**Kick-off: 3.5 kW AC servo motor with absolute encoder**

Builders of machine tools and transfer lines need a quick, smooth axis drive for the 130 mm flange they already use. We make electric motors and will build 3,000 of these a year.

**Ratings**
- 3.5 kW at 3,000 rpm: 11.1 N m continuous, 27.9 N m peak, 4,500 rpm at most.
- Shaft end loads: 980 N across, at the middle of its usable length, and 392 N along the axis.
- Rotor inertia up to 10 kg cm². Cogging up to 1 % of rated torque, peak to peak.
- Position: 17 bits a turn, absolute.

**Fixed neighbours**
- Machine face: pilot 110 h7, four M8 bolts on a 145 mm circle at 45 degrees. Shaft end 28 h6, 58 mm usable, plain.
- Amplifier: three-phase 200 V, 23 A continuous, 58 A peak. It holds the fuses, the overload protection and the encoder's battery, supplies 5 V and reads one RS-485 pair.
- Customers' cables fit MIL-DTL-5015 box receptacles: shell 24 with seven pins for power, shell 20 with seventeen for the encoder. Both point up.

**Room and surroundings**
- At most 315 mm long with the shaft, 130 mm above the shaft's axis, and no wider than the flange. At most 14 kg.
- Full rating in 40 °C air without a fan, bolted to a 550 x 550 x 30 mm aluminium plate. Coolant splash and oil mist: IP65.
- A service fitter must be able to change the encoder without disturbing the motor's bearings.

**Money and shop**
- Works cost: 420 dollars at most.
- Tooling must pay for itself within 15,000 motors.
- We have nobody to lay or insert coils by hand.

The designer's answer:

**Getting 11 N m into 315 mm**

1. **Torque per ampere.** 3,500 W / 314 rad/s = 11.1 N m. The amplifier's limits ask for 11.1 / 23 = 0.48 N m/A, and 27.9 / 58 gives the same. I aim for 0.5.

2. **Permanent magnets.** The rotor is 54.8 mm over its magnets and 110 long. Its rated air-gap shear is 11.1 / (2 x 0.000259 m³) = 21 kPa. A fanless induction rotor gives about half of that, so it would need a 220 mm stack and a 392 mm motor.

3. **Rotor diameter.** At equal torque, a 65 mm rotor would bring about 11 kg cm², over the limit. A 46 mm one would need a 156 mm stack and a 328 mm motor. At 54.8 the inertia is about 0.9 (shaft in the cores) + 2.9 (cores) + 3.0 (magnets) + 1.6 (rest) = 8.4 kg cm².

4. **Tooth coils.** Distributed coils have long, crossing end turns and usually need handwork. Twelve slots with eight poles take one coil on each tooth, which a needle winder lays. Each coil has 46 turns of 1.1 mm copper. The four coils of a phase lie in parallel, so each wire carries 23 / 4 / 0.95 mm² = 6 A/mm². The slot mouth is 3 mm, for a needle of 2.6. At 4,500 rpm the line voltage induced is 0.5 / √3 x 471 = 136 V, under the 200 V supply.

5. **Cogging.** Twelve slots and eight poles cog every 15 degrees. Skewed magnets would be dear. Four short rotor cores, each 3.75 degrees further round, share out that period. Each has four keyways and takes the next one, so one core and one straight key serve all rows.

6. **Magnets at speed.** At 4,500 rpm a 14.2 g segment pulls outward with 0.0142 x 0.025 x 471² = 79 N. Eight of them load the 0.4 mm glass band to 8 x 79 / 2π / (0.4 x 27.5) = 9 MPa. Glass carries no eddy currents, as a steel sleeve would. The running gap is (57 - 55.6) / 2 = 0.7 mm.

**Heat without a fan**

7. **Path to the flange.** The stator is bonded into an aluminium frame that is one piece with the flange, so heat crosses no joint between the two. Twenty shallow grooves add surface. An M5 screw in the stack's keyway backs up the epoxy. Alone at peak torque it would bear 27.9 / 0.058 = 480 N, or 34 MPa in shear.

8. **Insulation.** I estimate a hot spot of about 125 °C on the given plate, so the insulation is class F. Liners and wedges are PEI, the formers PPS-GF40. Liners stand 3 mm out of both ends of the stack for creepage.

**980 N on the shaft end**

9. **Bearings.** The load acts 34 mm before the flange face, and the bearings sit 14 and 166.5 mm behind it. The front one bears 980 x 200.5 / 152.5 = 1,290 N, so it is a 6206; the rear one bears 310 N and is a 6204. A cap and a circlip hold the front bearing both ways. The rear one slides under a wave washer of 140 N, since steel and aluminium grow differently.

10. **Shaft.** C45. At the relief groove, 29.4 across, bending is 45 N m / 2,495 mm³ = 18 MPa, and about 21 MPa together with the peak torque. The grooves' sharp corners can raise that fivefold, to 105 MPa; C45 endures about 200 MPa in rotating bending.

11. **Way in.** The frame's hole behind the front bearing is 56.6, and the banded rotor is 55.6. The rotor therefore enters from the front with both bearings on, and the frame needs no separate front bracket.

**Coolant out, earth through**

12. **Seals.** O-rings close the bearing cap, rear bracket, encoder base, encoder cover and power receptacle. Flat gaskets lie under the connector box and the encoder receptacle. The oil seal's 30 mm track is hardened and runs at 7 m/s at top speed.

13. **Earth.** The connector box has bare milled faces, with the seals in recesses. It meets the frame's milled pad below and the power receptacle's conductive finish above. Serrated washers bite through the receptacle's finish. The earth lead has its own M4 screw in the frame.

**An encoder that comes off whole**

14. **Own bearings.** A disc straight on the motor shaft saves a coupling. But the disc would then sit 184 mm behind the bearing that locates the shaft, so its gap to the detector would change whenever shaft and frame warm differently, and it would have to be set in the field. So the encoder is a unit on its own base, with two 688 bearings, driven through an Oldham slider. Its split jaws grip both tongues without backlash. The slider is PPSU, for about 100 °C.

15. **Resolution.** A bought glass disc has 1,024 lines, and interpolation by 128 gives 131,072 counts, or 17 bits. The detector array, interpolator and line driver aren't in the model yet. The amplifier's battery keeps the turn count.

**Leads that let the covers open**

16. Three AWG 12 leads run from a ring-shaped connection board through a rubber grommet. Its holes are only 0.1 mm tight over 2.5 mm, too little to hold slippery PTFE, so the leads still need a tie to keep pull off the board. They lie in loops in the box, so the receptacle lifts out for soldering. The encoder's six leads are folded in the cover's tower, so the cover comes off before the plug is pulled.

**Making, at 3,000 a year**

- Frame: A356, gravity die cast, then turned. The long bore has a tapered core, and the grooved sides need four slides. A pressure die this deep would be hard to repay on 15,000 motors.
- Rear bracket, encoder base, cover, connector box: A380, pressure die cast with draft, machined only at seats, joints, holes and threads.
- Laminations: stamped from 0.5 mm sheet with bonding varnish. The cost aim rules out 0.35 mm, which loses less but means 43 % more strokes.
- Rotor cores: pressed and sintered iron, with only the bore machined. The rotor's field is nearly steady, so it needs no sheets.
- Formers, dust ring, slider, grommet: moulded. Liners and wedges: cut from extruded profile.
- Shaft, cap, balance rings, encoder shaft, spacer, disc hub: turned.
- Boards: etched FR4. Gasket and rating plate: die cut.
- Bought: magnets, band, bearings, seals, disc, receptacles, terminals, screws.

**Assembly**

1. Stack and bond the sheets, then add liners, formers, coils and wedges. Fit and solder the connection board, and varnish.
2. Bond the stator into the frame, curing it hot so that the cooling frame grips it. Fit its screw and the grommet.
3. Close the rear with the bracket, wave washer and O-rings.
4. Build the rotor, band it, magnetise and balance it, and warm the bearings on.
5. Guide the rotor in between centres, because the magnets pull. Fit the cap with its seal.
6. Fit the earth lug, box and power receptacle.
7. Build the encoder and set its detector to the turning disc. Fit it over the slider and set the commutation zero.
8. Plug in the harness and close the cover.

For service, the cover, the plug and two M3 screws free the encoder. The motor's bearings stay untouched, but the commutation zero must be set again.

**Check against the brief**

- Torque, power and speed within the amplifier's current: to be tested. I estimate 0.5 N m/A, and 28.1 N m at 58 A, which is a thin margin. If it falls short, the stack must grow.
- Shaft loads: met for strength, at about 105 MPa in the grooves against 200. With both loads always full at 3,000 rpm, the front bearing lasts only about 9,000 hours: P = 0.56 x 1,290 + 1.75 x 532 = 1,650 N against a rating of 19.5 kN. We must ask the buyer what life is needed; more takes a larger front bearing.
- Inertia: met, about 8.4 of 10 kg cm².
- Cogging: to be tested; estimate 0.6 %.
- 17 bits absolute: the disc allows it, but the chips must be chosen and placed; accuracy to be tested.
- Flange (110 h7, four 9 mm holes on 145 mm), shaft end (28 h6 x 58) and receptacles (shells 24 and 20, upward): met. Encoder supply and data line: wired, but open until those chips are in.
- Length 282 of 315, height above the axis 117 of 130, width 130 of 130 mm: met.
- Mass: met, 12 of 14 kg.
- 40 °C without a fan: to be tested by a heat run. The nitrile seals bear about 100 °C and the encoder plug 85; if they run hotter, they need better grades. A much smaller plate would leave them no margin.
- IP65: to be tested. The box gasket laps 0.15 mm over the earth lug's rim and needs a small notch there.
- Encoder change: met.
- No hand-laid coils: met.
- Works cost and tooling: not costed. Before release, a priced parts list must be held against 420 dollars, and tooling quotes against 15,000 motors. The one-piece frame, single core shape, 0.5 mm sheet and bought receptacles serve them.
- Still open: the rear former's mould shuts off at only 0.7 degrees under its wire forks, so it will wear there and needs hardened, exchangeable inserts. Only their screws locate the box and the encoder receptacle, so a fixture must centre them.

design.py (build123d, millimetres) builds the pieces and their assembly, and ends with product, the parts list, where each made piece names the folder of its shop programs. Its other words: bodies: what moves as one, the first standing still; joins: how the copies of a body hold; joints: a tree, each at 0 in the pose drawn; cables: drawn only; order: each copy with the way it comes from, and how far; show: about six seconds of the product at work; stands: false if it is held, hung or bolted down; mounted: what a wall, door or bench holds; in_place: wound, tied or threaded where it sits; yearly: how many are made in a year; spec: the ratings, loads, sizes and flows of such a product; drives: what moves each axis; tools: tool points with their payload. Part 1 of 2:

FILE: design.py
"""AC servo motor, 3.5 kW at 3000 rpm, 130 mm flange, with a 17-bit absolute encoder."""
import functools
from math import cos, lcm, radians, sin, tan

from build123d import *


# In the motor's own frame z runs along the axis from the flange face to the rear, and y is up.
# Round pieces are lists of corners (diameter, z) or (diameter, z, radius).

# ---------------------------------------------------------------- frame
FLANGE = 130  # servo flange 130: pilot 110 h7, four holes 9 on PCD 145 for M8 cap screws
FLANGE_T, FLANGE_DIAGONAL, FLANGE_BLEND = 12, 165, 12
PILOT_D, PILOT_H, PILOT_ID = 110, 3, 102
MOUNT_PCD, MOUNT_HOLE, MOUNT_SEAT, MOUNT_SINK = 145, 9, 15.5, 0.8  # spot-faced for ISO 7092 washers
AXIS_H = FLANGE / 2
FRAME_L, FRAME_W = 174, 129.2
RECESS_AT, RECESS_R, RECESS_BLEND, RECESS_EDGE = 43, 8, 3, 1
GROOVE_W, GROOVE_START = 3.6, 13.5
GROOVE_DEPTH = 2.5
TOP_GROOVES, SIDE_GROOVES = (25, 31.5, 38), (20.7, 27)
TIE_AT, TIE_THREAD = (-35.5, 57.5), 12  # M5, one beside each corner recess
FRAME_STOCK, STOCK, CORE_DRAFT = 1.2, 0.6, 0.85  # left for machining on the frame and on the pressure die castings; taper of the long core
ROOT_R = 1  # hollow corners of the die castings
CAP_FACE, FRONT_WALL, BOSS_D, BOSS_END, BOSS_HOLE = 1, 6, 72, 25, 56.6  # the banded rotor passes the hole
RIB_T, RIB_H, RIB_R = 4.5, 12, 1.5
PAD_H, BOX_THREAD = 2.5, 5.5  # seat of the connector box, thick enough for blind M3
PAD_Y = AXIS_H + PAD_H
WINDOW_Z, WINDOW_W, WINDOW_L, WINDOW_R, WINDOW_DRAFT = 160.5, 23, 14, 3, 3  # way for the phase leads
GROMMET_L, GROMMET_T, GROMMET_FIT, GROMMET_FLOOR = 9.5, 1.2, 0.15, 2.5
POWER_LEAD_D, GROMMET_HOLES = 2.9, [(x, 164.3) for x in (-6.5, 0, 6.5)]  # AWG 12 PTFE; W, V, U
EARTH_Z, EARTH_X, KEY_Z = 119, -9, 141  # M4 earth screw and M5 stator screw, both under the box
LABEL_Z, LABEL_L, LABEL_W, LABEL_R, LABEL_T = 80, 48, 30, 2, 0.2

# ---------------------------------------------------------------- stator: 12 slots, tooth coils
STATOR_D, STATOR_BORE = 118, 57
SHEET_D = STATOR_D - 0.1  # room for the epoxy; it is cured at 130 C, so that the frame grips it at any working heat
KEYWAY_W, KEYWAY_FLOOR = 5.2, 57  # takes the stator screw, which clocks, keys and earths the stack
STACK_Z, STACK_L, SHEET_T = 37.5, 110, 0.5
SHEETS, STACK_END = round(STACK_L / SHEET_T), STACK_Z + STACK_L
SLOTS, TOOTH_W, SLOT_MOUTH, SHOE_T, SHOE_ROOT, SLOT_FLOOR, SLOT_R = 12, 9, 3, 1, 31.2, 52.2, 0.6
SLOT_ANGLE = 360 / SLOTS
PEG_PCD, PEG_HOLE, PEG_D, PEG_L = 108, 2.5, 2, 3  # the pegs' play takes up the formers' shrinkage; the saddles centre them between the liners
LINER_T, LINER_R, LINER_PLAY, LINER_OUT = 0.5, 1, 0.05, 3  # liners and wedges stand out of both ends of the stack: 3 of creepage
LINER_L, LINER_FACE = STACK_L + 2 * LINER_OUT, LINER_PLAY + LINER_T
LIP_L, WING_SHORT, WING_ROOT = 2.4, 0.4, 2.7  # along the back of the shoe, from its root
COPPER_D, WIRE_D, WIRE_PITCH, WIRE_OUTER = 1.1, 1.14, 1.2, 50.3  # bare, and over its enamel
LAYERS = (range(1, 16), range(14, 0, -1), range(1, 11), range(6, -1, -1))  # levels from the slot floor inward; they leave a lane of 3 for a needle of 2.6
RIDES = (0, 1, 0.4, 1.1, 1.7, 3, 1.7)  # how far the front turns ride up over those that they cross: in each layer, and from each to the next
WIRE_SIDE, BEND_Z = TOOTH_W / 2 + LINER_FACE + WIRE_PITCH / 2, LINER_OUT - 0.4
SADDLE_H, SADDLE_R = BEND_Z + WIRE_SIDE - WIRE_PITCH / 2, 4.3
FORMER_ID, FORMER_OD, FORMER_WALL, FORMER_H, CHEEK_H = 106, 111, 1.8, 13, 10
FORK_W, FORK_IN, FORK_GAP = 3.9, 1.1, 1.15  # the forks that hold the coil ends
COLUMN_PCD, COLUMN_D, COLUMN_PILOT, DOWEL_D, DOWEL_L = 106, 5, 1.9, 2.4, 4.2  # columns for the connection board's screws and dowels
PCB_T = 1.6
LEAD_L = FORMER_H + PCB_T + 0.8
RING_BOARD_Z, RING_BOARD_ID, RING_BOARD_OD, LEAD_HOLE, RING_BOARD_HOLE = STACK_END + FORMER_H, 62, 112, 1.5, 2.5
TERMINALS, TERMINAL_HOLE, TERMINAL_H, TERMINAL_L = [(x, 35.2) for x in (-8, 0, 8)], 3, 3.5, 6.5  # W, V, U

# ---------------------------------------------------------------- rotor: 8 poles
SHAFT_D, SHAFT_OUT, COLLAR_OUT = 28, 63, 5  # shaft end 28 h6 x 58
POLES, SEGMENTS, CORE_AF, CORE_D, CORE_BORE = 8, 4, 46, 51, 32
SKEW = 360 / lcm(SLOTS, POLES) / SEGMENTS  # from row to row: the four rows share out one period of the cogging, which so cancels
MAGNET_W, MAGNET_D, MAGNET_PLAY, BAND_T = 17.6, 54.8, 0.1, 0.4
MAGNET_L = STACK_L / SEGMENTS
KEY_W, KEY_L, KEY_SEAT, KEY_TOP, KEY_PLAY = 4, 100, 2.5, 1.8, 0.06  # DIN 6885 section
BALANCE_ID, BALANCE_OD, BALANCE_T = CORE_BORE, 54, 5
GLUE_PLAY = 0.04  # on round seats that are bonded
FRONT_BRG_Z, FRONT_BRG = 6, (30, 62, 16)  # 6206
REAR_BRG_Z, REAR_BRG = 159.5, (20, 47, 14)  # 6204
FRONT_BRG_END, REAR_BRG_END = FRONT_BRG_Z + FRONT_BRG[2], REAR_BRG_Z + REAR_BRG[2]
JOURNAL_FIT, SEAT_PLAY = 0.01, 0.02  # k5 and H7
FRONT_SEAT, REAR_SEAT = FRONT_BRG[1] + SEAT_PLAY, REAR_BRG[1] + SEAT_PLAY
FRONT_JOURNAL, REAR_JOURNAL = FRONT_BRG[0] + JOURNAL_FIT, REAR_BRG[0] + JOURNAL_FIT
FRONT_SHOULDER, REAR_SHOULDER, RELIEF_W, RELIEF_DEPTH = 37, 26, 2, 0.3
CLIP_GROOVE, CLIP_T, CLIP_SLOT = 28.6, 1.5, 1.6  # DIN 471
WAVES, WAVE_GAP, WAVE_T, WAVE_PRESS = 4, 2, 0.5, 0.3  # 126 N/mm and 3.1 free: 140 N of preload at 1100 MPa
CREEP_RING, CREEP_RING_Z = (47, 1.5), REAR_BRG_Z + REAR_BRG[2] / 2  # keeps the rear outer ring from turning in its seat
SEAL = (30, 45, 7)  # DIN 3760, lip outward, on a hardened track
SEAL_TRACK = SEAL[0] - 0.12  # h11, and under the bearing's bore, which passes it untouched
CAP_D, CAP_PCD, CAP_THREAD, CAP_SINK = 86, 74, 10, 9.2
CAP_BACK = CAP_FACE - 0.25  # the flange stays clear of the frame, so that the screws clamp the outer ring

# ---------------------------------------------------------------- rear bracket
BRACKET_T, BRACKET_BOSS, BRACKET_EDGE = 4.5, 2.5, 0.8
SPIGOT_L, SPIGOT_ID, HUB_D, BRACKET_RIB = 6, 107, 55, 3.5
OCTAGON_AF, OCTAGON_SIDE, OCTAGON_R = 87, 55, 3
FACE_RING, COVER_RING = (75, 1.5), (74, 2)  # O-rings under the encoder base and under the cover
SPRING_WASHER_T = 1.2

# ---------------------------------------------------------------- encoder
BASE_Z, BASE_T = FRAME_L + BRACKET_T + BRACKET_BOSS, 5.5
BASE_PILOT, BASE_PILOT_L, BASE_SCREW_X, SPOT_FACE = 40, 3.5, 30.6, 6
DECK, DECK_ID, DECK_OD, BASE_HUB_D = 13.5, 50.6, 54.6, 22  # seat of dust ring and detector board
ENC_BRG_AT, ENC_BRG, SPACER_L = 3.5, (8, 16, 5), 2  # two 688
ENC_BRG_END = ENC_BRG_AT + 2 * ENC_BRG[2] + SPACER_L
ENC_JOURNAL, ENC_SLIDE, ENC_SEAT = ENC_BRG[0] + JOURNAL_FIT / 2, ENC_BRG[0] - SEAT_PLAY, ENC_BRG[1] + GLUE_PLAY  # one inner ring is pressed, the other three rings are bonded
TONGUE_D, TONGUE_W, TONGUE_L, SLIDER_D, SLIDER_WEB, SLIDER_PLAY = 13, 4, 3, 13, 2, 0.4  # Oldham coupling
SLIDER_SLOT, SLIDER_SPLIT, SLIDER_R = TONGUE_W - 0.08, 2.4, 0.5  # the split jaws spring onto the tongues: no backlash
SLOT_LEAD, TONGUE_LEAD = (0.7, 1), 0.4  # lead-ins, which draw in a tongue that stands up to 8 degrees off
TONGUE_Z = REAR_BRG_END + 0.5
SLIDER_Z, SLIDER_L = TONGUE_Z + SLIDER_PLAY, 2 * TONGUE_L + SLIDER_WEB
STUB_Z = SLIDER_Z + SLIDER_L + SLIDER_PLAY
DISC_AT, DISC_ID, DISC_OD, DISC_T, TRACK_R, HUB_L = 1.5, 13, 39, 1, 17.5, 5  # disc 39-1024N, the one that the iC-PN3924 array is made for
DUST_H, EMITTER_SEAT, POST_PCD, POST_D = 12, 11.2, 53, 6
EMITTER_D, EMITTER_FLANGE, EMITTER_L, EMITTER_HOLE = 4.7, (5.4, 0.4), 5.2, 0.7  # TO-46 can with a lens
DETECTOR_TOP, DETECTOR_IN, DETECTOR_R, DETECTOR_T = -6, 11.6, 24.8, 1
DETECTOR_PCD, DETECTOR_SPREAD, DETECTOR_HOLE = 44.2, 64, 2.6  # the screws stand outside the disc; their holes let the array be set to the tracks by 0.3 each way
STRIP_R, STRIP_SPREAD, STRIP_PITCH, STRIP_HOLE = 21.7, 27, 1.27, 0.65
MAIN_BOARD_Z, MAIN_BOARD_D, MAIN_BOARD_W = BASE_Z + DECK + DUST_H, 60, 54
SOCKET_Y, SOCKET_PITCH, SOCKET_WAYS = 24, 1.25, 6  # JST GH
GASKET_T, GASKET_GAP = 1, 0.8  # under the encoder receptacle, 50 Shore A: free and squeezed
COVER_Z, COVER_END = BASE_Z + BASE_T, 219
COVER_L, COVER_FLANGE_T, COVER_D, COVER_ID, COVER_WALL, COVER_EDGE = COVER_END - COVER_Z, 7, 76.5, 71, 2.5, 2
COVER_SCREW_AT, NOTCH_W, NOTCH_FLOOR = (-29.5, 34), 9, 3.4
TOWER_W, TOWER_TOP, TOWER_UNDER = 38.2, 55.5, 44.5

# ---------------------------------------------------------------- connector box and receptacles
BOX_FRONT, BOX_REAR, BOX_W, BOX_H, BOX_R = -37.5, 25, 45.6, 26.5, 3.5  # from the receptacle's axis
BOX_SLOPE, BOX_SLOPE_H, BOX_WALL, BOX_ROOF, BOX_HOLE, BOX_BOSS = 5.5, 13, 3.6, 3.6, 35.8, 7.6
# Receptacle, box and pad are screwed together on bare, milled faces, which earth them; the seals lie in milled recesses
BOX_RIM, BOX_STEP, BOX_GASKET_T, BOX_GASKET_HOLE = 1.1, 1.55, 2, 3.2
POWER_RING, POWER_RING_SEAT, LOCK_WASHER_T = (35, 2), 40.2, 0.4
RECEPTACLE_T = 3.2
# MIL-DTL-5015 box receptacles: shell 24 with 1 1/2-18 UNEF and seven contacts, shell 20 with 1 1/4-18 UNEF and seventeen
POWER = dict(z=148, y=PAD_Y + BOX_H, flange=44.5, holes=34.9, hole=3.7, thread=38.1, height=23, barrel=34.9, below=9, pin=3.6, cup=6, tail=15, sunk=2.5)
SIGNAL = dict(z=200, y=TOWER_TOP + GASKET_GAP, flange=38.1, holes=29.4, hole=3.2, thread=31.8, height=23.5, barrel=28.6, below=5.5, pin=1.6, cup=2.6, tail=8.5, sunk=5)
THREAD_PITCH = 25.4 / 18


def polar(r, angle):
    return r * cos(radians(angle)), r * sin(radians(angle))


def turned(point, angle):
    """A point of a sketch, turned about the axis."""
    c, s = polar(1, angle)
    return point[0] * c - point[1] * s, point[0] * s + point[1] * c


def pinwheel(point):
    return [turned(point, 90 * k) for k in range(4)]


def square(side):
    return pinwheel((side / 2, side / 2))


def lean(height, angle):
    return height * tan(radians(angle))


MOUNT_HOLES, CAP_HOLES, POSTS = (pinwheel(polar(pcd / 2, 45)) for pcd in (MOUNT_PCD, CAP_PCD, POST_PCD))
TIE_HOLES, COVER_HOLES, PEGS = pinwheel(TIE_AT), pinwheel(COVER_SCREW_AT), pinwheel((PEG_PCD / 2, 0))
BASE_HOLES = [(-BASE_SCREW_X, 0), (BASE_SCREW_X, 0)]
POWER_PINS = [polar(9.4, 150 - 60 * k) for k in range(6)] + [(0, 0)]  # clockwise from the key; A, B, C: phases; D: earth; E to G: spare
SIGNAL_PINS = [polar(9.3, 255 - 30 * k) for k in range(12)] + pinwheel((4.7, 0)) + [(0, 0)]
BOX_HOLES = [(x, POWER["z"] + z) for x, z in square(POWER["holes"])]
COLUMNS, DOWELS = ([polar(COLUMN_PCD / 2, 90 + tooth * SLOT_ANGLE) for tooth in teeth] for teeth in ((-1, 1, 6), (-4, 4)))
DETECTOR_PADS = [(-90 - DETECTOR_SPREAD, 2.8), (-90, 2), (-90 + DETECTOR_SPREAD, 2.8)]  # angle and radius of the three rests; the outer two are tapped
DETECTOR_HOLES = [polar(DETECTOR_PCD / 2, angle) for angle, _ in DETECTOR_PADS[::2]]
STRIP_TURNS = (-STRIP_SPREAD, STRIP_SPREAD)
STRIP_NETS = [("VDET", "VREF", "PS_N", "NS_N", "PS_M", "NS_M", "PS_S", "NS_S"), ("NC_S", "PC_S", "NC_M", "PC_M", "NC_N", "PC_N", "LED", "GND")]  # both legs of each track's sine and cosine
STRIP_PINS = [((k - 3.5) * STRIP_PITCH, -STRIP_R) for k in range(8)]
STRIPS = [[turned(pin, turn) for pin in STRIP_PINS] for turn in STRIP_TURNS]
EMITTER_AT = (0, -TRACK_R)
EMITTER_PINS = [(x, -TRACK_R) for x in (-1.27, 1.27)]
LOW = (Align.CENTER, Align.CENTER, Align.MIN)


def outline(points, plane=Plane.XY):
    """A face from corners (u, v) or (u, v, radius)."""
    with BuildSketch() as sk:
        Polygon(*[p[:2] for p in points], align=None)
        for p in points:
            if len(p) == 3:
                fillet(sk.vertices().sort_by_distance((*p[:2], 0))[0], p[2])
    face = sk.face()
    return plane * (face if face.normal_at().Z > 0 else -face)


def section(points):
    """Half the section of a round piece."""
    return outline([(p[0] / 2, *p[1:]) for p in points], Plane.XZ)


def facing(points, z, way=1):
    return [Plane((x, y, z), z_dir=(0, 0, way)) for x, y in points]


def tap_holes(planes, d, pitch, depth):
    """Blind threads, drilled three pitches deeper, into the face under each plane."""
    core, floor = d - pitch, depth + 3 * pitch
    hole = section([(0, 0), (d, 0), (d, -depth), (core, -depth), (core, -floor), (0, -floor - lean(core / 2, 20))])
    for plane in planes:
        revolve(plane * hole, Axis(plane.origin, plane.z_dir), mode=Mode.SUBTRACT)


def corners(part, hollow=True):
    """The edges at which two faces meet in a hollow corner, or else in a ridge."""
    found, faces = [], [(face, face.edges()) for face in part.faces()]
    for edge in part.edges():
        normals = [face.normal_at(edge @ 0.5) for face, edges in faces if edge in edges]
        bend = normals[0] - normals[-1]
        if bend.length > 0.3 and part.is_inside(edge @ 0.5 + 0.02 * bend) == hollow:
            found.append(edge)
    return found


def ring_groove(seat, cord, z):
    """Width, floor diameter and front edge of the groove for an O-ring at z that seals in a bore of diameter seat."""
    width = 1.35 * cord
    return round(width, 1), seat - 1.6 * cord, z - round(width, 1) / 2


def groove_corners(width, floor, z, top):
    return [(top, z), (floor, z), (floor, z + width), (top, z + width)]


def octagon_corners(grow=0):
    far, near = OCTAGON_AF / 2 + grow, OCTAGON_SIDE / 2 + lean(grow, 22.5)
    return [(*turned(p, 90 * k), OCTAGON_R + grow) for k in range(4) for p in ((far, near), (near, far))]


# ================================================================ frame
def recess_corners():
    """One corner recess with its eased edges; its walls lean 1 degree for the slides."""
    foot, out = RECESS_AT + lean(AXIS_H - RECESS_AT, 1), AXIS_H + 5
    wall = [(AXIS_H - RECESS_EDGE, RECESS_AT, 1.5), (out, RECESS_AT - RECESS_EDGE - 5)]
    return [(foot, foot, RECESS_R), *wall, (out, out), *[(y, x, *r) for x, y, *r in wall[::-1]]]


@functools.cache
def recess_cutter():
    with BuildPart() as p:
        extrude(outline(recess_corners(), Plane.XY.offset(FLANGE_T - 1)), FRAME_L)
        split(bisect_by=Plane((AXIS_H, AXIS_H, FLANGE_T), z_dir=(lean(1, 0.8), lean(1, 0.8), 1)))
        back = p.faces().sort_by(Axis.Z)[0]
        fillet([e for e in back.edges() if max(e.center().X, e.center().Y) < AXIS_H + 4], RECESS_BLEND)
    return p.part


@functools.cache
def groove_cutter():
    """One groove, open toward +y, with its floor at y = 0."""
    half, high = GROOVE_W / 2, GROOVE_DEPTH + 1
    floor, mouth = half - lean(GROOVE_DEPTH, 3), half + lean(1, 3)
    with BuildPart() as p:
        extrude(outline([(-floor, 0, 1), (floor, 0, 1), (mouth, high), (-mouth, high)], Plane.XY.offset(GROOVE_START - 1)), FRAME_L)
        split(bisect_by=Plane((0, GROOVE_DEPTH, GROOVE_START), z_dir=(0, lean(1, 10), 1)))
    return p.part


def core_d(z):
    """The frame's bore as cast."""
    return STATOR_D - 2 - 2 * lean(FRAME_L + FRAME_STOCK - z, CORE_DRAFT)


@functools.cache
def frame_room():
    """The stator's room, less the bearing boss with its ribs and screw bosses."""
    with BuildPart() as p:
        revolve(section([(0, BOSS_END), (BOSS_D, BOSS_END, 1.5), (BOSS_D + 2 * lean(BOSS_END - FRONT_WALL, 3), FRONT_WALL),
                         (core_d(FRONT_WALL), FRONT_WALL), (core_d(FRAME_L + FRAME_STOCK), FRAME_L + FRAME_STOCK), (0, FRAME_L + FRAME_STOCK)]), Axis.Z)
        with BuildSketch(Plane.XY.offset(FRONT_WALL - 1)):
            with PolarLocations((BOSS_D + STATOR_D) / 4, 8):
                Rectangle(26, RIB_T)
        extrude(amount=RIB_H + 1, taper=3, mode=Mode.SUBTRACT)
        with BuildSketch(Plane.XY.offset(FRONT_WALL - 1)):
            with Locations(CAP_HOLES):
                Circle(5.5)
        extrude(amount=RIB_H + 3, taper=3, mode=Mode.SUBTRACT)
        fillet([e for e in corners(p.part, hollow=False) if e.center().Z < BOSS_END], RIB_R)
    return p.part


@functools.cache
def frame_casting():
    seat, shoulder = FRONT_BRG[1] - 2 * FRAME_STOCK, FRONT_BRG_END - FRAME_STOCK
    with BuildPart() as p:
        with BuildSketch(Plane.XY.offset(FLANGE_T)):
            Rectangle(FRAME_W, FLANGE)
        extrude(amount=FRAME_L + FRAME_STOCK - FLANGE_T)
        with BuildSketch(Plane.XY.offset(FLANGE_T)) as face:
            Rectangle(FLANGE, FLANGE)
            Circle(FLANGE_DIAGONAL / 2, mode=Mode.INTERSECT)
            fillet(face.vertices(), FLANGE_BLEND)
        extrude(amount=-FLANGE_T - FRAME_STOCK, taper=1.4)
        extrude(face.sketch, FRAME_L + FRAME_STOCK, both=True, mode=Mode.INTERSECT)
        with PolarLocations(0, 4):
            add(recess_cutter(), mode=Mode.SUBTRACT)
        for angle, half, places in ((0, AXIS_H, TOP_GROOVES), (90, FRAME_W / 2, SIDE_GROOVES)):
            with PolarLocations(0, 2, angle), Locations([(side * x, half - GROOVE_DEPTH) for x in places for side in (-1, 1)]):
                add(groove_cutter(), mode=Mode.SUBTRACT)
        revolve(section([(0, 0), (PILOT_D + 8, 0), (PILOT_D + 8, -FRAME_STOCK), (PILOT_D + 2.8, -FRAME_STOCK, RIB_R), (PILOT_D + 2.2, -PILOT_H - FRAME_STOCK),
                         (0, -PILOT_H - FRAME_STOCK)]), Axis.Z)
        revolve(section([(0, -5), (PILOT_ID - 2, -5), (PILOT_ID - 2.8, CAP_FACE - FRAME_STOCK, 1.5), (seat, CAP_FACE - FRAME_STOCK), (seat - 1.5, shoulder, 1.5),
                         (BOSS_HOLE - 2.2, shoulder), (BOSS_HOLE - 2.8, BOSS_END + 1), (0, BOSS_END + 1)]), Axis.Z, mode=Mode.SUBTRACT)
        add(frame_room(), mode=Mode.SUBTRACT)
        extrude(outline(box_corners(0), Plane((0, AXIS_H, POWER["z"]), x_dir=(0, 0, 1), z_dir=(0, 1, 0))), PAD_H + FRAME_STOCK, taper=2)
        with BuildSketch(Plane((0, PAD_Y, WINDOW_Z), x_dir=(1, 0, 0), z_dir=(0, -1, 0))) as window:
            RectangleRounded(WINDOW_W, WINDOW_L, WINDOW_R)
        extrude(amount=PAD_H + 10, taper=WINDOW_DRAFT, mode=Mode.SUBTRACT)
        extrude(window.sketch, -FRAME_STOCK, taper=-WINDOW_DRAFT, mode=Mode.SUBTRACT)
    return p.part


FRAME_PILOT = [(PILOT_D - 1, -PILOT_H), (PILOT_D, 0.5 - PILOT_H), (PILOT_D, 0), (FLANGE_DIAGONAL + 4, 0)]
FRAME_SEAT = [(PILOT_ID + 1, -PILOT_H), (PILOT_ID, 0.5 - PILOT_H), (PILOT_ID, CAP_FACE, 0.5), (FRONT_BRG[1] + 1, CAP_FACE), (FRONT_SEAT, CAP_FACE + 0.9),
              (FRONT_SEAT, FRONT_BRG_END), (BOSS_HOLE, FRONT_BRG_END), (BOSS_HOLE, BOSS_END + 1)]
FRAME_BORE = [(STATOR_D + 1, FRAME_L), (STATOR_D, FRAME_L - 1), (STATOR_D, STACK_Z), (STATOR_D - 8, STACK_Z)]


def make_frame():
    """Finned stator housing, in one piece with the mounting flange and the front bearing's seat."""
    wide = FRAME_PILOT[-1][0]
    with BuildPart() as p:
        add(frame_casting())
        revolve(section([(0, -6), (wide, -6), *FRAME_PILOT[::-1], *FRAME_SEAT, (0, BOSS_END + 1)]), Axis.Z, mode=Mode.SUBTRACT)
        revolve(section([(0, FRAME_L + 2), (wide, FRAME_L + 2), (wide, FRAME_L), *FRAME_BORE, (0, STACK_Z)]), Axis.Z, mode=Mode.SUBTRACT)
        with Locations(facing(MOUNT_HOLES, 0, -1)):
            Hole(MOUNT_HOLE / 2, FLANGE_T + 3)
        with BuildSketch(Plane.XY.offset(FLANGE_T - MOUNT_SINK)):
            with Locations(MOUNT_HOLES):
                Circle(MOUNT_SEAT / 2)
        extrude(amount=2 * RECESS_BLEND, mode=Mode.SUBTRACT)
        tap_holes(facing(CAP_HOLES, CAP_FACE, -1), 4, 0.7, CAP_THREAD)
        tap_holes(facing(TIE_HOLES, FRAME_L), 5, 0.8, TIE_THREAD)
        on_pad = lambda x, z: Plane((x, PAD_Y, z), z_dir=(0, 1, 0))
        with BuildSketch(on_pad(0, POWER["z"])):
            Rectangle(FLANGE, FLANGE)
        extrude(amount=2 * FRAME_STOCK, mode=Mode.SUBTRACT)
        tap_holes([on_pad(*hole) for hole in BOX_HOLES], 3, 0.5, BOX_THREAD)
        for d, x, z in ((4, EARTH_X, EARTH_Z), (5, 0, KEY_Z)):
            with Locations(on_pad(x, z)):
                Hole(d / 2, PAD_H + 10)
    return p.part


CAP_SPIGOT, CAP_RING_Z = FRONT_BRG[1] - 0.04, 3.9
CAP_GROOVE = ring_groove(FRONT_BRG[1], 1.5, CAP_RING_Z)
SEAL_END = SEAL[2] - PILOT_H
CAP_OUTSIDE = [(CAP_SPIGOT - 0.6, FRONT_BRG_Z), (CAP_SPIGOT, FRONT_BRG_Z - 0.3), (CAP_SPIGOT, CAP_BACK), (CAP_D, CAP_BACK), (CAP_D, 0.5 - PILOT_H), (CAP_D - 1, -PILOT_H)]
CAP_BORE = [(SEAL[1] + 1, -PILOT_H), (SEAL[1], 0.9 - PILOT_H), (SEAL[1], SEAL_END), (SEAL[1] - 3, SEAL_END)]
CAP_RELIEF = [(BOSS_HOLE, FRONT_BRG_Z), (BOSS_HOLE - 1.6, FRONT_BRG_Z - 0.8), (SEAL[1] - 3, FRONT_BRG_Z - 0.8)]


def make_bearing_cap():
    """Clamps the front bearing's outer ring and carries the oil seal."""
    with BuildPart() as p:
        revolve(section([*CAP_OUTSIDE, *CAP_BORE, *CAP_RELIEF[::-1]]), Axis.Z)
        revolve(section(groove_corners(*CAP_GROOVE, CAP_SPIGOT + 1)), Axis.Z, mode=Mode.SUBTRACT)
        with Locations(facing(CAP_HOLES, -PILOT_H, -1)):
            CounterSinkHole(4.5 / 2, CAP_SINK / 2, CAP_FACE + PILOT_H, 90)
    return p.part


def make_rating_plate():
    with BuildPart() as p:
        with BuildSketch():
            RectangleRounded(LABEL_L, LABEL_W, LABEL_R)
        extrude(amount=LABEL_T)
    return p.part


# ================================================================ stator
def slot_corners():
    """One slot, its middle on +y, from mouth to mouth."""
    root = turned((-TOOTH_W / 2, SHOE_ROOT), -SLOT_ANGLE / 2)
    floor = (root[0] + lean(SLOT_FLOOR - root[1], SLOT_ANGLE / 2), SLOT_FLOOR, SLOT_R)
    side = [(SLOT_MOUTH / 2, STATOR_BORE / 2 - 1), (SLOT_MOUTH / 2, STATOR_BORE / 2 + SHOE_T), root, floor]
    return side + [(-x, *rest) for x, *rest in side[::-1]]


KEYWAY = [(side * KEYWAY_W / 2, y, 0.5) for side, y in ((-1, KEYWAY_FLOOR), (1, KEYWAY_FLOOR), (1, STATOR_D / 2 + 1), (-1, STATOR_D / 2 + 1))]


def make_lamination():
    with BuildPart() as p:
        with BuildSketch():
            Circle(SHEET_D / 2)
            Circle(STATOR_BORE / 2, mode=Mode.SUBTRACT)
            with PolarLocations(0, SLOTS, SLOT_ANGLE / 2):
                add(outline(slot_corners()), mode=Mode.SUBTRACT)
            with Locations(PEGS):
                Circle(PEG_HOLE / 2, mode=Mode.SUBTRACT)
            add(outline(KEYWAY), mode=Mode.SUBTRACT)
        extrude(amount=SHEET_T)
    return p.part


def shoe_back(inset, short):
    """A point on the back of the shoe, set in by inset, and short of the shoe's root by so much."""
    _, tip, root, _ = (Vector(*c[:2]) for c in slot_corners()[:4])
    along = (root - tip).normalized()
    place = root + Vector(-along.Y, along.X) * inset - along * short
    return place.X, place.Y


def liner_section(half, inset):
    """The section of a liner or wedge, from half of each of its two faces."""
    outer, inner = half(inset), half(inset + LINER_T)
    return outline(outer + [(-x, *rest) for x, *rest in outer[::-1] + inner] + inner[::-1])


SHOE_SLOPE = (Vector(*shoe_back(0, 0)) - Vector(*shoe_back(0, 1))).get_angle(Vector(1, 0))


def liner_side(inset):
    """Lip, crease at the shoe's root, and corner at the slot's floor."""
    x, y = shoe_back(inset, lean(inset, (90 - SLOT_ANGLE / 2 - SHOE_SLOPE) / 2))
    radius = LINER_PLAY + LINER_R - inset
    return [shoe_back(inset, LIP_L), (x, y, radius), (x + lean(SLOT_FLOOR - inset - y, SLOT_ANGLE / 2), SLOT_FLOOR - inset, radius)]


def make_slot_liner():
    """Lines the floor, both teeth and the backs of their shoes."""
    with BuildPart() as p:
        extrude(liner_section(liner_side, LINER_PLAY), LINER_L)
    return p.part


def wedge_side(inset):
    """Tip of the wing that lies on the liner's lip, and its crease."""
    return [shoe_back(inset, WING_SHORT), (*shoe_back(inset, WING_ROOT - lean(inset - LINER_FACE, SHOE_SLOPE / 2)), LINER_FACE + LINER_R - inset)]


def make_slot_wedge():
    """Pushed in behind the liner's lips after winding, it shuts the slot's mouth."""
    with BuildPart() as p:
        extrude(liner_section(wedge_side, LINER_FACE), LINER_L)
    return p.part


@functools.cache
def saddle_hollow():
    length = FORMER_ID / 2 - SHOE_ROOT - COLUMN_D / 2 - 1
    with BuildPart() as p:
        with BuildSketch():
            with Locations((0, SHOE_ROOT + 0.3 + length / 2)):
                RectangleRounded(TOOTH_W - 2 * FORMER_WALL, length, 2.6)
        extrude(amount=SADDLE_H - FORMER_WALL, taper=2)
        fillet(p.faces().sort_by(Axis.Z)[-1].edges(), 2.2)
    return p.part


@functools.cache
def make_coil_former():
    """Covers the front of the stack: a saddle and a cheek for each coil, as wide as the tooth, so that the liners overlap them."""
    half, cheek, wall = TOOTH_W / 2, SHOE_ROOT - FORMER_WALL / 2, FORMER_ID + 2 * FORMER_WALL
    top = half - lean(SADDLE_H, 1)
    with BuildPart() as tooth:
        extrude(outline([(-half, 0), (half, 0), (top, SADDLE_H, SADDLE_R), (-top, SADDLE_H, SADDLE_R)], Plane.XZ.offset(-cheek)), cheek - (FORMER_ID + FORMER_WALL) / 2)
        with BuildSketch():
            with Locations((0, cheek)):
                Rectangle(TOOTH_W, FORMER_WALL)
        extrude(amount=CHEEK_H, taper=1)
        add(saddle_hollow(), mode=Mode.SUBTRACT)
    with BuildPart() as p:
        revolve(section([(FORMER_ID, 0), (FORMER_OD, 0), (wall, FORMER_H), (FORMER_ID + 0.4, FORMER_H)]), Axis.Z)
        with PolarLocations(0, SLOTS):
            add(tooth.part)
        with BuildSketch():
            with Locations(PEGS):
                Circle(PEG_D / 2)
        extrude(amount=-PEG_L, taper=2)
    return p.part


def coil_runs():
    """The wire's straight runs along a tooth on +y, in winding order: x, y and layer."""
    run = lambda side, layer, level: (side * (WIRE_SIDE + layer * WIRE_PITCH), WIRE_OUTER - level * WIRE_PITCH, layer)
    return [run(-1, 1, 0), *(run(side, layer, level) for layer, levels in enumerate(LAYERS) for level in levels for side in (1, -1))][:-1]


COIL_ENDS = [run[:2] for run in (coil_runs()[0], coil_runs()[-1])]
COIL_LEADS = [[turned(end, k * SLOT_ANGLE) for end in COIL_ENDS] for k in range(SLOTS)]


@functools.cache
def fork_blocks():
    with BuildPart() as p:
        with BuildSketch():
            with Locations([(x, y - FORK_IN) for x, y in COIL_ENDS]):
                Rectangle(FORK_W, 2 * FORK_W, align=(Align.CENTER, Align.MIN))
        extrude(amount=FORMER_H, taper=0.7)
        Cylinder((FORMER_ID + FORMER_WALL) / 2, FORMER_H, align=LOW, mode=Mode.INTERSECT)
    return p.part


@functools.cache
def lead_forks():
    """The two forks at the top of the wall that hold one coil's ends; each stands on a rib that gives the core its draft."""
    with BuildPart() as p:
        add(fork_blocks())
        revolve(section([(0, 0), (FORMER_ID - 0.2, 0), (FORMER_ID - 0.6, FORMER_H - FORMER_WALL), (0, FORMER_H - FORMER_WALL)]), Axis.Z, mode=Mode.SUBTRACT)
        with BuildSketch(Plane.XY.offset(FORMER_H)):
            with Locations([(x, y + FORK_GAP / 2 - FORK_W / 2) for x, y in COIL_ENDS]):
                SlotOverall(FORK_W, FORK_GAP, rotation=90)
        extrude(amount=-FORMER_WALL, mode=Mode.SUBTRACT)
    return p.part


def make_lead_former():
    """The rear former: it also holds the coil ends, and carries the connection board on dowels that enter before the wires."""
    with BuildPart() as p:
        add(make_coil_former())
        with PolarLocations(0, SLOTS):
            add(lead_forks())
        with BuildSketch():
            with Locations(COLUMNS + DOWELS):
                Circle(COLUMN_D / 2 - 0.1)
        extrude(amount=FORMER_H, taper=0.7)
        for x, y in DOWELS:
            dowel = section([(0, 0), (DOWEL_D, 0), (DOWEL_D - 0.06, DOWEL_L - 1.2), (DOWEL_D - 1.2, DOWEL_L), (0, DOWEL_L)])
            revolve(Pos(x, y, FORMER_H) * dowel, Axis((x, y, 0), (0, 0, 1)))
        with BuildSketch(Plane.XY.offset(FORMER_H)):
            with Locations(COLUMNS):
                Circle(COLUMN_PILOT / 2)
        extrude(amount=-7, taper=0.5, mode=Mode.SUBTRACT)
    return p.part


def coil_turns():
    """Where each half turn begins and ends. The wire steps from level to level at the front."""
    runs = coil_runs()
    for k, (a, b) in enumerate(zip(runs, runs[1:])):
        z = STACK_L + BEND_Z if k % 2 else -BEND_Z - RIDES[a[2] + b[2]] * (k > 0)
        yield Vector(*a[:2], z), Vector(*b[:2], z)


COIL_START, COIL_FINISH = (Vector(*end, STACK_L + LEAD_L) for end in COIL_ENDS)


def make_coil():
    """46 turns in four layers."""
    with BuildPart() as p:
        with BuildLine() as wire:
            place = COIL_START
            for start, end in coil_turns():
                Line(place, start)
                TangentArc(start, end, tangent=start - place)
                place = end
            Line(place, COIL_FINISH)
        with BuildSketch(Plane(COIL_START)):
            Circle(WIRE_D / 2)
        sweep(path=wire.wire())
    return p.part


def make_connection_board():
    """Joins the four coils of each phase in parallel, and the phases in star."""
    with BuildPart() as p:
        with BuildSketch():
            Circle(RING_BOARD_OD / 2)
            Circle(RING_BOARD_ID / 2, mode=Mode.SUBTRACT)
            with Locations([lead for coil in COIL_LEADS for lead in coil]):
                Circle(LEAD_HOLE / 2, mode=Mode.SUBTRACT)
            with Locations(TERMINALS):
                Circle(TERMINAL_HOLE / 2, mode=Mode.SUBTRACT)
            with Locations(COLUMNS + DOWELS):
                Circle(RING_BOARD_HOLE / 2, mode=Mode.SUBTRACT)
        extrude(amount=PCB_T)
    return p.part


# ================================================================ rotor
CORE_SEAT, CENTRE_HOLES, SEAT_START, SEAT_END = CORE_BORE - GLUE_PLAY, (6, 2.5), STACK_Z - BALANCE_T, STACK_END + BALANCE_T + 1
SHAFT_FRONT = [(SHAFT_D - 2, -SHAFT_OUT), (SHAFT_D, 1 - SHAFT_OUT), (SHAFT_D, -COLLAR_OUT), (FRONT_BRG[0] - 1, -COLLAR_OUT), (SEAL_TRACK, 1 - COLLAR_OUT),
               (SEAL_TRACK, FRONT_BRG_Z), (FRONT_JOURNAL, FRONT_BRG_Z + 0.5), (FRONT_JOURNAL, FRONT_BRG_END), (FRONT_SHOULDER, FRONT_BRG_END)]
SHAFT_REAR = [(TONGUE_D - 0.6, TONGUE_Z + TONGUE_L), (TONGUE_D, TONGUE_Z + TONGUE_L - 0.3), (TONGUE_D, REAR_BRG_END, 0.4), (REAR_BRG[0] - 0.8, REAR_BRG_END),
              (REAR_JOURNAL, REAR_BRG_END - 0.8), (REAR_JOURNAL, REAR_BRG_Z), (REAR_SHOULDER, REAR_BRG_Z), (REAR_SHOULDER, SEAT_END, 1),
              (CORE_SEAT - 1, SEAT_END), (CORE_SEAT, SEAT_END - 1), (CORE_SEAT, SEAT_START, 0.4), (FRONT_SHOULDER, SEAT_START)]
CORE_MIDDLE, KEY_FLOOR = STACK_Z + STACK_L / 2, CORE_BORE / 2 - KEY_SEAT
SHAFT_GROOVES = [(CLIP_SLOT, CLIP_GROOVE, FRONT_BRG_Z - CLIP_SLOT), (RELIEF_W, FRONT_BRG[0] - 2 * RELIEF_DEPTH, FRONT_BRG_END - RELIEF_W),
                 (RELIEF_W, REAR_BRG[0] - 2 * RELIEF_DEPTH, REAR_BRG_Z)]


def tongue_flanks(plane, way):
    """Cuts a tongue that runs along the plane's normal, with a lead-in on each flank; way: where its end points."""
    half, far = TONGUE_W / 2, TONGUE_D
    for side in (-1, 1):
        flank = [(half, 0), (far, 0), (far, TONGUE_L), (half - TONGUE_LEAD, TONGUE_L), (half, TONGUE_L - TONGUE_LEAD)]
        extrude(outline([(side * u, way * v) for u, v in flank], plane), far, both=True, mode=Mode.SUBTRACT)


def make_shaft():
    """Output shaft, with the keyed seat of the rotor cores and the tongue that drives the encoder."""
    front, rear = CENTRE_HOLES
    with BuildPart() as p:
        revolve(section([(0, lean(front / 2, 60) - SHAFT_OUT), (front, -SHAFT_OUT), *SHAFT_FRONT, *SHAFT_REAR[::-1],
                         (rear, TONGUE_Z + TONGUE_L), (0, TONGUE_Z + TONGUE_L - lean(rear / 2, 60))]), Axis.Z)
        for width, floor, z in SHAFT_GROOVES:
            revolve(section(groove_corners(width, floor, z, floor + 3)), Axis.Z, mode=Mode.SUBTRACT)
        with BuildSketch(Plane((0, KEY_FLOOR, CORE_MIDDLE), x_dir=(0, 0, 1), z_dir=(0, 1, 0))):
            SlotOverall(KEY_L, KEY_W)
        extrude(amount=KEY_W, mode=Mode.SUBTRACT)
        tongue_flanks(Plane.YZ.shift_origin((0, 0, TONGUE_Z)), 1)
    return p.part


def make_rotor_key():
    with BuildPart() as p:
        with BuildSketch():
            SlotOverall(KEY_L - 0.2, KEY_W)
        extrude(amount=KEY_W)
    return p.part


ROW_TURNS = [row * (90 + SKEW) for row in range(SEGMENTS)]  # each row takes the next keyway, and so stands SKEW further on


def core_outside():
    """A pocket for each magnet, between ribs that locate it."""
    with BuildSketch() as sk:
        Circle(CORE_D / 2)
        with PolarLocations(CORE_AF / 2, POLES):
            Rectangle(CORE_D, MAGNET_W + MAGNET_PLAY, align=(Align.MIN, Align.CENTER), mode=Mode.SUBTRACT)
    return sk.sketch


def core_inside(bore):
    with BuildSketch() as sk:
        Circle(bore / 2)
        with Locations([Rot(0, 0, -turn) for turn in ROW_TURNS]):
            RectangleRounded(KEY_W + KEY_PLAY, CORE_BORE / 2 + KEY_TOP, 0.25, align=(Align.CENTER, Align.MIN))
    return sk.sketch


CORE_LEAD = [(CORE_BORE + 1, MAGNET_L), (CORE_BORE, MAGNET_L - 0.5)]


def make_rotor_core():
    """Carries one row of magnets; its chamfered end goes onto the shaft first."""
    with BuildPart() as p:
        with BuildSketch():
            add(core_outside())
            add(core_inside(CORE_BORE), mode=Mode.SUBTRACT)
        extrude(amount=MAGNET_L)
        revolve(section([(0, MAGNET_L), *CORE_LEAD, (0, MAGNET_L - 0.5)]), Axis.Z, mode=Mode.SUBTRACT)
    return p.part


BALANCE_OUTSIDE = [(BALANCE_OD - 1, BALANCE_T), (BALANCE_OD, BALANCE_T - 0.5), (BALANCE_OD, 0)]
BALANCE_BORE = [(BALANCE_ID + 1.2, BALANCE_T), (BALANCE_ID, BALANCE_T - 0.6), (BALANCE_ID, 0)]


def make_balance_ring():
    """Its chamfered face goes onto the shaft first; balancing cuts go into the outer face."""
    with BuildPart() as p:
        revolve(section(BALANCE_OUTSIDE + BALANCE_BORE[::-1]), Axis.Z)
    return p.part


def make_magnet():
    with BuildPart() as p:
        with BuildSketch():
            Circle(MAGNET_D / 2)
            with Locations((0, CORE_AF / 2)):
                Rectangle(MAGNET_W, MAGNET_D, align=(Align.CENTER, Align.MIN), mode=Mode.INTERSECT)
        extrude(amount=MAGNET_L)
    return p.part


def make_sleeve(bore, outside, length, edge=0):
    """A plain ring; with edge, its outer corners are broken."""
    rim = [(outside - 2 * edge, 0), (outside, edge), (outside, length - edge), (outside - 2 * edge, length)] if edge else [(outside, 0), (outside, length)]
    with BuildPart() as p:
        revolve(section([(bore, 0), *rim, (bore, length)]), Axis.Z)
    return p.part


# ================================================================ rear bracket
SPIGOT_D, BRACKET_FACE = STATOR_D - 0.04, BRACKET_T + BRACKET_BOSS
BRACKET_GROOVE = ring_groove(STATOR_D, 2, -SPIGOT_L / 2 - 0.3)
HUB_END, HUB_FLOOR = REAR_BRG_Z - FRAME_L - 1, REAR_BRG_END + WAVE_GAP - FRAME_L
BRACKET_SPIGOT = [(SPIGOT_D - 0.8, -SPIGOT_L), (SPIGOT_D, 0.4 - SPIGOT_L), (SPIGOT_D, 0), (FLANGE_DIAGONAL, 0)]
BRACKET_BORE = [(REAR_BRG[1] + 1, HUB_END), (REAR_SEAT, HUB_END + 0.9), (REAR_SEAT, HUB_FLOOR), (BASE_PILOT, HUB_FLOOR), (BASE_PILOT, BRACKET_FACE)]
CREEP_GROOVE = (2, REAR_BRG[1] + 1.7 * CREEP_RING[1], CREEP_RING_Z - FRAME_L - 1)
FACE_GROOVE_D, FACE_GROOVE_W, FACE_GROOVE_DEPTH = sum(FACE_RING), 2, 0.78 * FACE_RING[1]
COVER_THREAD, BASE_THREAD, CORED_DEPTH = 8.7, 7.5, 6

@functools.cache
def bracket_casting():
    rim, floor = -SPIGOT_L - STOCK, 0.2
    with BuildPart() as p:
        with BuildSketch(Plane.XY.offset(-STOCK)):
            Rectangle(FLANGE, FLANGE)
            with PolarLocations(0, 4):
                add(outline(recess_corners()), mode=Mode.SUBTRACT)
        extrude(amount=BRACKET_T + STOCK, taper=2.5)
        fillet(p.faces().sort_by(Axis.Z)[-1].edges(), BRACKET_EDGE)
        extrude(outline(octagon_corners(), Plane.XY.offset(BRACKET_T)), BRACKET_BOSS + STOCK, taper=2.5)
        revolve(section([(0, 0), (SPIGOT_D + 1.8, 0), (SPIGOT_D + 1, rim), (0, rim)]), Axis.Z)
        revolve(section([(0, rim), (SPIGOT_ID + 1, rim), (SPIGOT_ID, floor), (0, floor)]), Axis.Z, mode=Mode.SUBTRACT)
        revolve(section([(0, floor), (HUB_D + 2, floor), (HUB_D, HUB_END - STOCK), (0, HUB_END - STOCK)]), Axis.Z)
        with BuildSketch(Plane.XY.offset(1)):
            with PolarLocations((HUB_D + SPIGOT_ID) / 4 + 0.5, 6, 30):
                Rectangle((SPIGOT_ID - HUB_D) / 2 + 4, 3.5)
        extrude(amount=-BRACKET_RIB - 1, taper=3)
        for places, radius, height in ((COVER_HOLES, 4.2, 6.5), (BASE_HOLES, 3.8, 5)):
            with BuildSketch(Plane.XY.offset(1)):
                with Locations(places):
                    Circle(radius)
            extrude(amount=-height - 1, taper=3)
        fillet([e for e in corners(p.part) if e.center().Z <= floor + 0.01], ROOT_R)
        fillet(corners(p.part), ROOT_R / 2)
        with BuildSketch(Plane.XY.offset(BRACKET_FACE + STOCK)):
            for places, pin in ((COVER_HOLES, 3), (BASE_HOLES, 2.3)):  # cored for the tap drills
                with Locations(places):
                    Circle(pin / 2)
        extrude(amount=-CORED_DEPTH, taper=2, mode=Mode.SUBTRACT)
        revolve(section([(0, HUB_END - 1), (REAR_BRG[1] - 0.8, HUB_END - 1), (REAR_BRG[1] - 2.2, HUB_FLOOR - STOCK, 1), (BASE_PILOT - 0.8, HUB_FLOOR - STOCK),
                         (BASE_PILOT - 1.6, BRACKET_FACE + 1), (0, BRACKET_FACE + 1)]), Axis.Z, mode=Mode.SUBTRACT)
    return p.part


def make_rear_bracket():
    """Closes the frame; the rear bearing slides in its hub, and the encoder sits on its boss."""
    top, hub_rim = BRACKET_FACE + 2, HUB_D + 4
    with BuildPart() as p:
        add(bracket_casting())
        revolve(section([*BRACKET_SPIGOT, (FLANGE_DIAGONAL, HUB_END - 2), (0, HUB_END - 2), (0, top), (FLANGE, top), (FLANGE, BRACKET_FACE), (BASE_PILOT + 1, BRACKET_FACE),
                         (BASE_PILOT, BRACKET_FACE - 0.5), *BRACKET_BORE[-2::-1], (hub_rim, HUB_END), (SPIGOT_ID - 1, HUB_END), (SPIGOT_ID - 1, -SPIGOT_L)]), Axis.Z, mode=Mode.SUBTRACT)
        revolve(section(groove_corners(*BRACKET_GROOVE, SPIGOT_D + 1)), Axis.Z, mode=Mode.SUBTRACT)
        revolve(section(groove_corners(*CREEP_GROOVE, REAR_SEAT - 1)), Axis.Z, mode=Mode.SUBTRACT)
        with BuildSketch(Plane.XY.offset(BRACKET_FACE)):
            Circle((FACE_GROOVE_D + FACE_GROOVE_W) / 2)
            Circle((FACE_GROOVE_D - FACE_GROOVE_W) / 2, mode=Mode.SUBTRACT)
        extrude(amount=-FACE_GROOVE_DEPTH, mode=Mode.SUBTRACT)
        with Locations(facing(TIE_HOLES, BRACKET_T)):
            Hole(5.5 / 2, BRACKET_T)
        tap_holes(facing(COVER_HOLES, BRACKET_FACE), 4, 0.7, COVER_THREAD)
        tap_holes(facing(BASE_HOLES, BRACKET_FACE), 3, 0.5, BASE_THREAD)
    return p.part


# ================================================================ encoder
COVER_SPIGOT, COVER_SPIGOT_ID, COVER_SPIGOT_TOP, POST_THREAD, DETECTOR_THREAD = COVER_ID - 0.4, 67.4, BASE_T + 2, 7.5, 6
BASE_FRONT = [(BASE_PILOT - 0.84, -BASE_PILOT_L), (BASE_PILOT - 0.04, 0.4 - BASE_PILOT_L), (BASE_PILOT - 0.04, 0, 0.5), (OCTAGON_AF + 22, 0)]
BASE_REAR = [(COVER_SPIGOT - 0.6, COVER_SPIGOT_TOP), (COVER_SPIGOT, COVER_SPIGOT_TOP - 0.3), (COVER_SPIGOT, BASE_T), (OCTAGON_AF + 22, BASE_T)]
BASE_BORE = [(ENC_BRG[1] + 0.6, ENC_BRG_END), (ENC_SEAT, ENC_BRG_END - 0.3), (ENC_SEAT, ENC_BRG_AT), (ENC_BRG[1] - 2, ENC_BRG_AT), (ENC_BRG[1] - 2, 1)]
COVER_GROOVE_D, COVER_GROOVE_W, COVER_GROOVE_DEPTH = sum(COVER_RING), 2.7, 0.78 * COVER_RING[1]


@functools.cache
def base_casting():
    floor, top, hub = ENC_BRG_AT - 1.5, DECK + STOCK, ENC_BRG_END + STOCK
    with BuildPart() as p:
        extrude(outline(octagon_corners(), Plane.XY.offset(-STOCK)), BASE_T + 2 * STOCK, taper=2)
        revolve(section([(0, BASE_T + 1), (COVER_SPIGOT_ID + 0.2, BASE_T + 1), (COVER_SPIGOT_ID, BASE_T), (0, BASE_T)]), Axis.Z, mode=Mode.SUBTRACT)
        revolve(section([(COVER_SPIGOT_ID, BASE_T), (COVER_SPIGOT + 1.6, BASE_T), (COVER_SPIGOT + 1, COVER_SPIGOT_TOP), (COVER_SPIGOT_ID + 0.4, COVER_SPIGOT_TOP)]), Axis.Z)
        revolve(section([(DECK_ID, BASE_T), (DECK_OD + 0.4, BASE_T), (DECK_OD - 0.2, top), (DECK_ID + 0.8, top)]), Axis.Z)
        revolve(section([(0, hub), (BASE_HUB_D - 0.8, hub), (BASE_HUB_D, BASE_T), (BASE_PILOT + 2, BASE_T), (BASE_PILOT + 1.6, 0), (BASE_PILOT + 1, -BASE_PILOT_L - STOCK),
                         (0, -BASE_PILOT_L - STOCK)]), Axis.Z)
        with BuildSketch(Plane.XY.offset(BASE_T)):
            with Locations(POSTS):
                Circle(POST_D / 2 + 0.3)
            for angle, radius in DETECTOR_PADS:
                with PolarLocations(DETECTOR_PCD / 2, 1, angle):
                    Circle(radius)
                    Rectangle((DECK_ID + 2 - DETECTOR_PCD) / 2, 2 * radius, align=(Align.MIN, Align.CENTER))
        extrude(amount=top - BASE_T, taper=2)
        fillet(corners(p.part), 0.6)
        revolve(section([(0, -BASE_PILOT_L - 1), (BASE_PILOT - 5, -BASE_PILOT_L - 1), (BASE_PILOT - 6, floor, 1.5), (ENC_BRG[1] - 3.2, floor), (ENC_BRG[1] - 2.9, ENC_BRG_AT + STOCK),
                         (ENC_BRG[1] - 2, ENC_BRG_AT + STOCK), (ENC_BRG[1] - 0.8, hub + 0.5), (0, hub + 0.5)]), Axis.Z, mode=Mode.SUBTRACT)
    return p.part


def make_encoder_base():
    """The bright plate: it carries the encoder's own bearings, both boards and the dust ring."""
    wide, top = BASE_FRONT[-1][0], ENC_BRG_END + 2
    with BuildPart() as p:
        add(base_casting())
        revolve(section([*BASE_FRONT, (wide, -BASE_PILOT_L - 2), (0, -BASE_PILOT_L - 2), (0, -BASE_PILOT_L)]), Axis.Z, mode=Mode.SUBTRACT)
        revolve(section([*BASE_REAR, (wide, top), (0, top), (0, 1), *BASE_BORE[::-1], (BASE_HUB_D + 1, ENC_BRG_END), (BASE_HUB_D + 1, DECK), (COVER_SPIGOT - 0.6, DECK)]), Axis.Z, mode=Mode.SUBTRACT)
        with BuildSketch(Plane.XY.offset(BASE_T)):
            Circle((COVER_GROOVE_D + COVER_GROOVE_W) / 2)
            Circle((COVER_GROOVE_D - COVER_GROOVE_W) / 2, mode=Mode.SUBTRACT)
        extrude(amount=-COVER_GROOVE_DEPTH, mode=Mode.SUBTRACT)
        with Locations(facing(COVER_HOLES, BASE_T)):
            Hole(4.5 / 2, BASE_T)
        with Locations(facing(BASE_HOLES, BASE_T + 1)):
            CounterBoreHole(3.4 / 2, SPOT_FACE / 2, 1, BASE_T + 1)
        tap_holes(facing(POSTS, DECK), 2.5, 0.45, POST_THREAD)
        tap_holes(facing(DETECTOR_HOLES, DECK), 2, 0.4, DETECTOR_THREAD)
    return p.part


def make_coupling_slider():
    """Oldham slider: two slots at right angles, one for each tongue. Each jaw is split, so that the web springs; no tongue fits the split."""
    narrow, half, (wide, deep) = SLIDER_D - 2 * lean(SLIDER_L / 2, 1), SLIDER_SLOT / 2, SLOT_LEAD
    slot = [(half + wide, 0), (half, deep), (half, TONGUE_L, SLIDER_R)]
    split = [(SLIDER_SPLIT / 2 + lean(TONGUE_L, 2), 0), (SLIDER_SPLIT / 2, TONGUE_L, SLIDER_R)]
    with BuildPart() as p:
        revolve(section([(TONGUE_W + 2, 0), (narrow, 0), (SLIDER_D, SLIDER_L / 2), (narrow, SLIDER_L), (TONGUE_W + 2, SLIDER_L), (TONGUE_W + 1.8, SLIDER_L / 2)]), Axis.Z)
        for end in (Location(), Pos(0, 0, SLIDER_L) * Rot(180, 0, 90)):
            for side, plane in ((slot, Plane.YZ), (split, Plane.XZ)):
                extrude(end * outline(side + [(-u, *rest) for u, *rest in side[::-1]], plane), SLIDER_D, both=True, mode=Mode.SUBTRACT)
    return p.part


STUB_SHOULDER, INNER_LAND = BASE_Z + ENC_BRG_AT - STUB_Z, ENC_BRG[0] + 2
STUB_END = STUB_SHOULDER + ENC_BRG_END - ENC_BRG_AT + HUB_L
HUB_BORE = ENC_BRG[0]
STUB_STEP = STUB_SHOULDER + ENC_BRG[2]
STUB = [(HUB_BORE - 0.6, STUB_END), (ENC_SLIDE, STUB_END - 0.5), (ENC_SLIDE, STUB_STEP + 1), (ENC_JOURNAL, STUB_STEP),
        (ENC_JOURNAL, STUB_SHOULDER), (INNER_LAND, STUB_SHOULDER), (INNER_LAND, STUB_SHOULDER - 0.6), (TONGUE_D, STUB_SHOULDER - 0.6), (TONGUE_D, -TONGUE_L)]


def make_encoder_shaft():
    """The first bearing is pressed on by its inner ring before the shaft goes into the base; the second slides."""
    with BuildPart() as p:
        revolve(section([(0, STUB_END), *STUB, (0, -TONGUE_L)]), Axis.Z)
        tongue_flanks(Plane.XZ, -1)
    return p.part


SPACER_ID, SPACER_OD = ENC_BRG[1] - 2.5, ENC_BRG[1] - 0.1
HUB_NECK, HUB_FLANGE = DISC_ID - 0.2, DISC_ID + 6  # room to centre the disc before its glue sets
HUB_OUTSIDE = [(HUB_NECK - 0.6, HUB_L), (HUB_NECK, HUB_L - 0.3), (HUB_NECK, DISC_AT), (HUB_FLANGE, DISC_AT), (HUB_FLANGE, 0.4), (INNER_LAND + 0.4, 0.4), (INNER_LAND + 0.4, 0)]


def make_disc_hub():
    """Bonded to its shaft together with the sliding inner ring, under a weight of 10 N, which preloads the two bearings."""
    with BuildPart() as p:
        revolve(section([*HUB_OUTSIDE, (HUB_BORE + 0.6, 0), (HUB_BORE, 0.3), (HUB_BORE, HUB_L)]), Axis.Z)
    return p.part


ARM_UNDER, ARM_W = EMITTER_SEAT - 3, 8


def make_dust_ring():
    """Shuts the disc in, carries the main board, and holds the emitter over the code track."""
    with BuildPart() as p:
        revolve(section([(DECK_ID + 0.3, 0), (DECK_OD - 0.3, 0), (DECK_OD, ARM_UNDER), (DECK_OD - 0.2, DUST_H), (DECK_ID + 0.2, DUST_H), (DECK_ID, ARM_UNDER)]), Axis.Z)
        with BuildSketch(Plane.XY.offset(ARM_UNDER)) as posts:
            with Locations(POSTS):
                Circle(POST_D / 2)
        extrude(amount=DUST_H - ARM_UNDER, taper=1)
        extrude(posts.sketch, -ARM_UNDER, taper=1)
        with BuildSketch(Plane.XY.offset(ARM_UNDER)):
            with Locations(EMITTER_AT):
                Circle(ARM_W / 2)
                Rectangle(ARM_W, DECK_ID / 2 + 0.8 - TRACK_R, align=(Align.CENTER, Align.MAX))
        extrude(amount=EMITTER_SEAT - ARM_UNDER, taper=1)
        fillet(corners(p.part), 0.6)
        with Locations(facing([EMITTER_AT], EMITTER_SEAT)):
            Hole((EMITTER_D + 0.1) / 2, EMITTER_SEAT)
        with BuildSketch(Plane.XY.offset(ARM_UNDER)) as holes:
            with Locations(POSTS):
                Circle(2.7 / 2)
        extrude(amount=DUST_H - ARM_UNDER, taper=-0.7, mode=Mode.SUBTRACT)
        extrude(holes.sketch, -ARM_UNDER, taper=-0.7, mode=Mode.SUBTRACT)
    return p.part


def make_detector_board():
    with BuildPart() as p:
        with BuildSketch():
            Circle(DETECTOR_R)
            with Locations((0, DETECTOR_TOP)):
                Rectangle(2 * DETECTOR_R, DETECTOR_R, align=(Align.CENTER, Align.MAX), mode=Mode.INTERSECT)
            Circle(DETECTOR_IN, mode=Mode.SUBTRACT)
            with Locations(POSTS):
                Circle(POST_D / 2 + 0.6, mode=Mode.SUBTRACT)
            with Locations(DETECTOR_HOLES):
                Circle(DETECTOR_HOLE / 2, mode=Mode.SUBTRACT)
            with Locations(STRIPS[0] + STRIPS[1]):
                Circle(STRIP_HOLE / 2, mode=Mode.SUBTRACT)
        extrude(amount=DETECTOR_T)
    return p.part
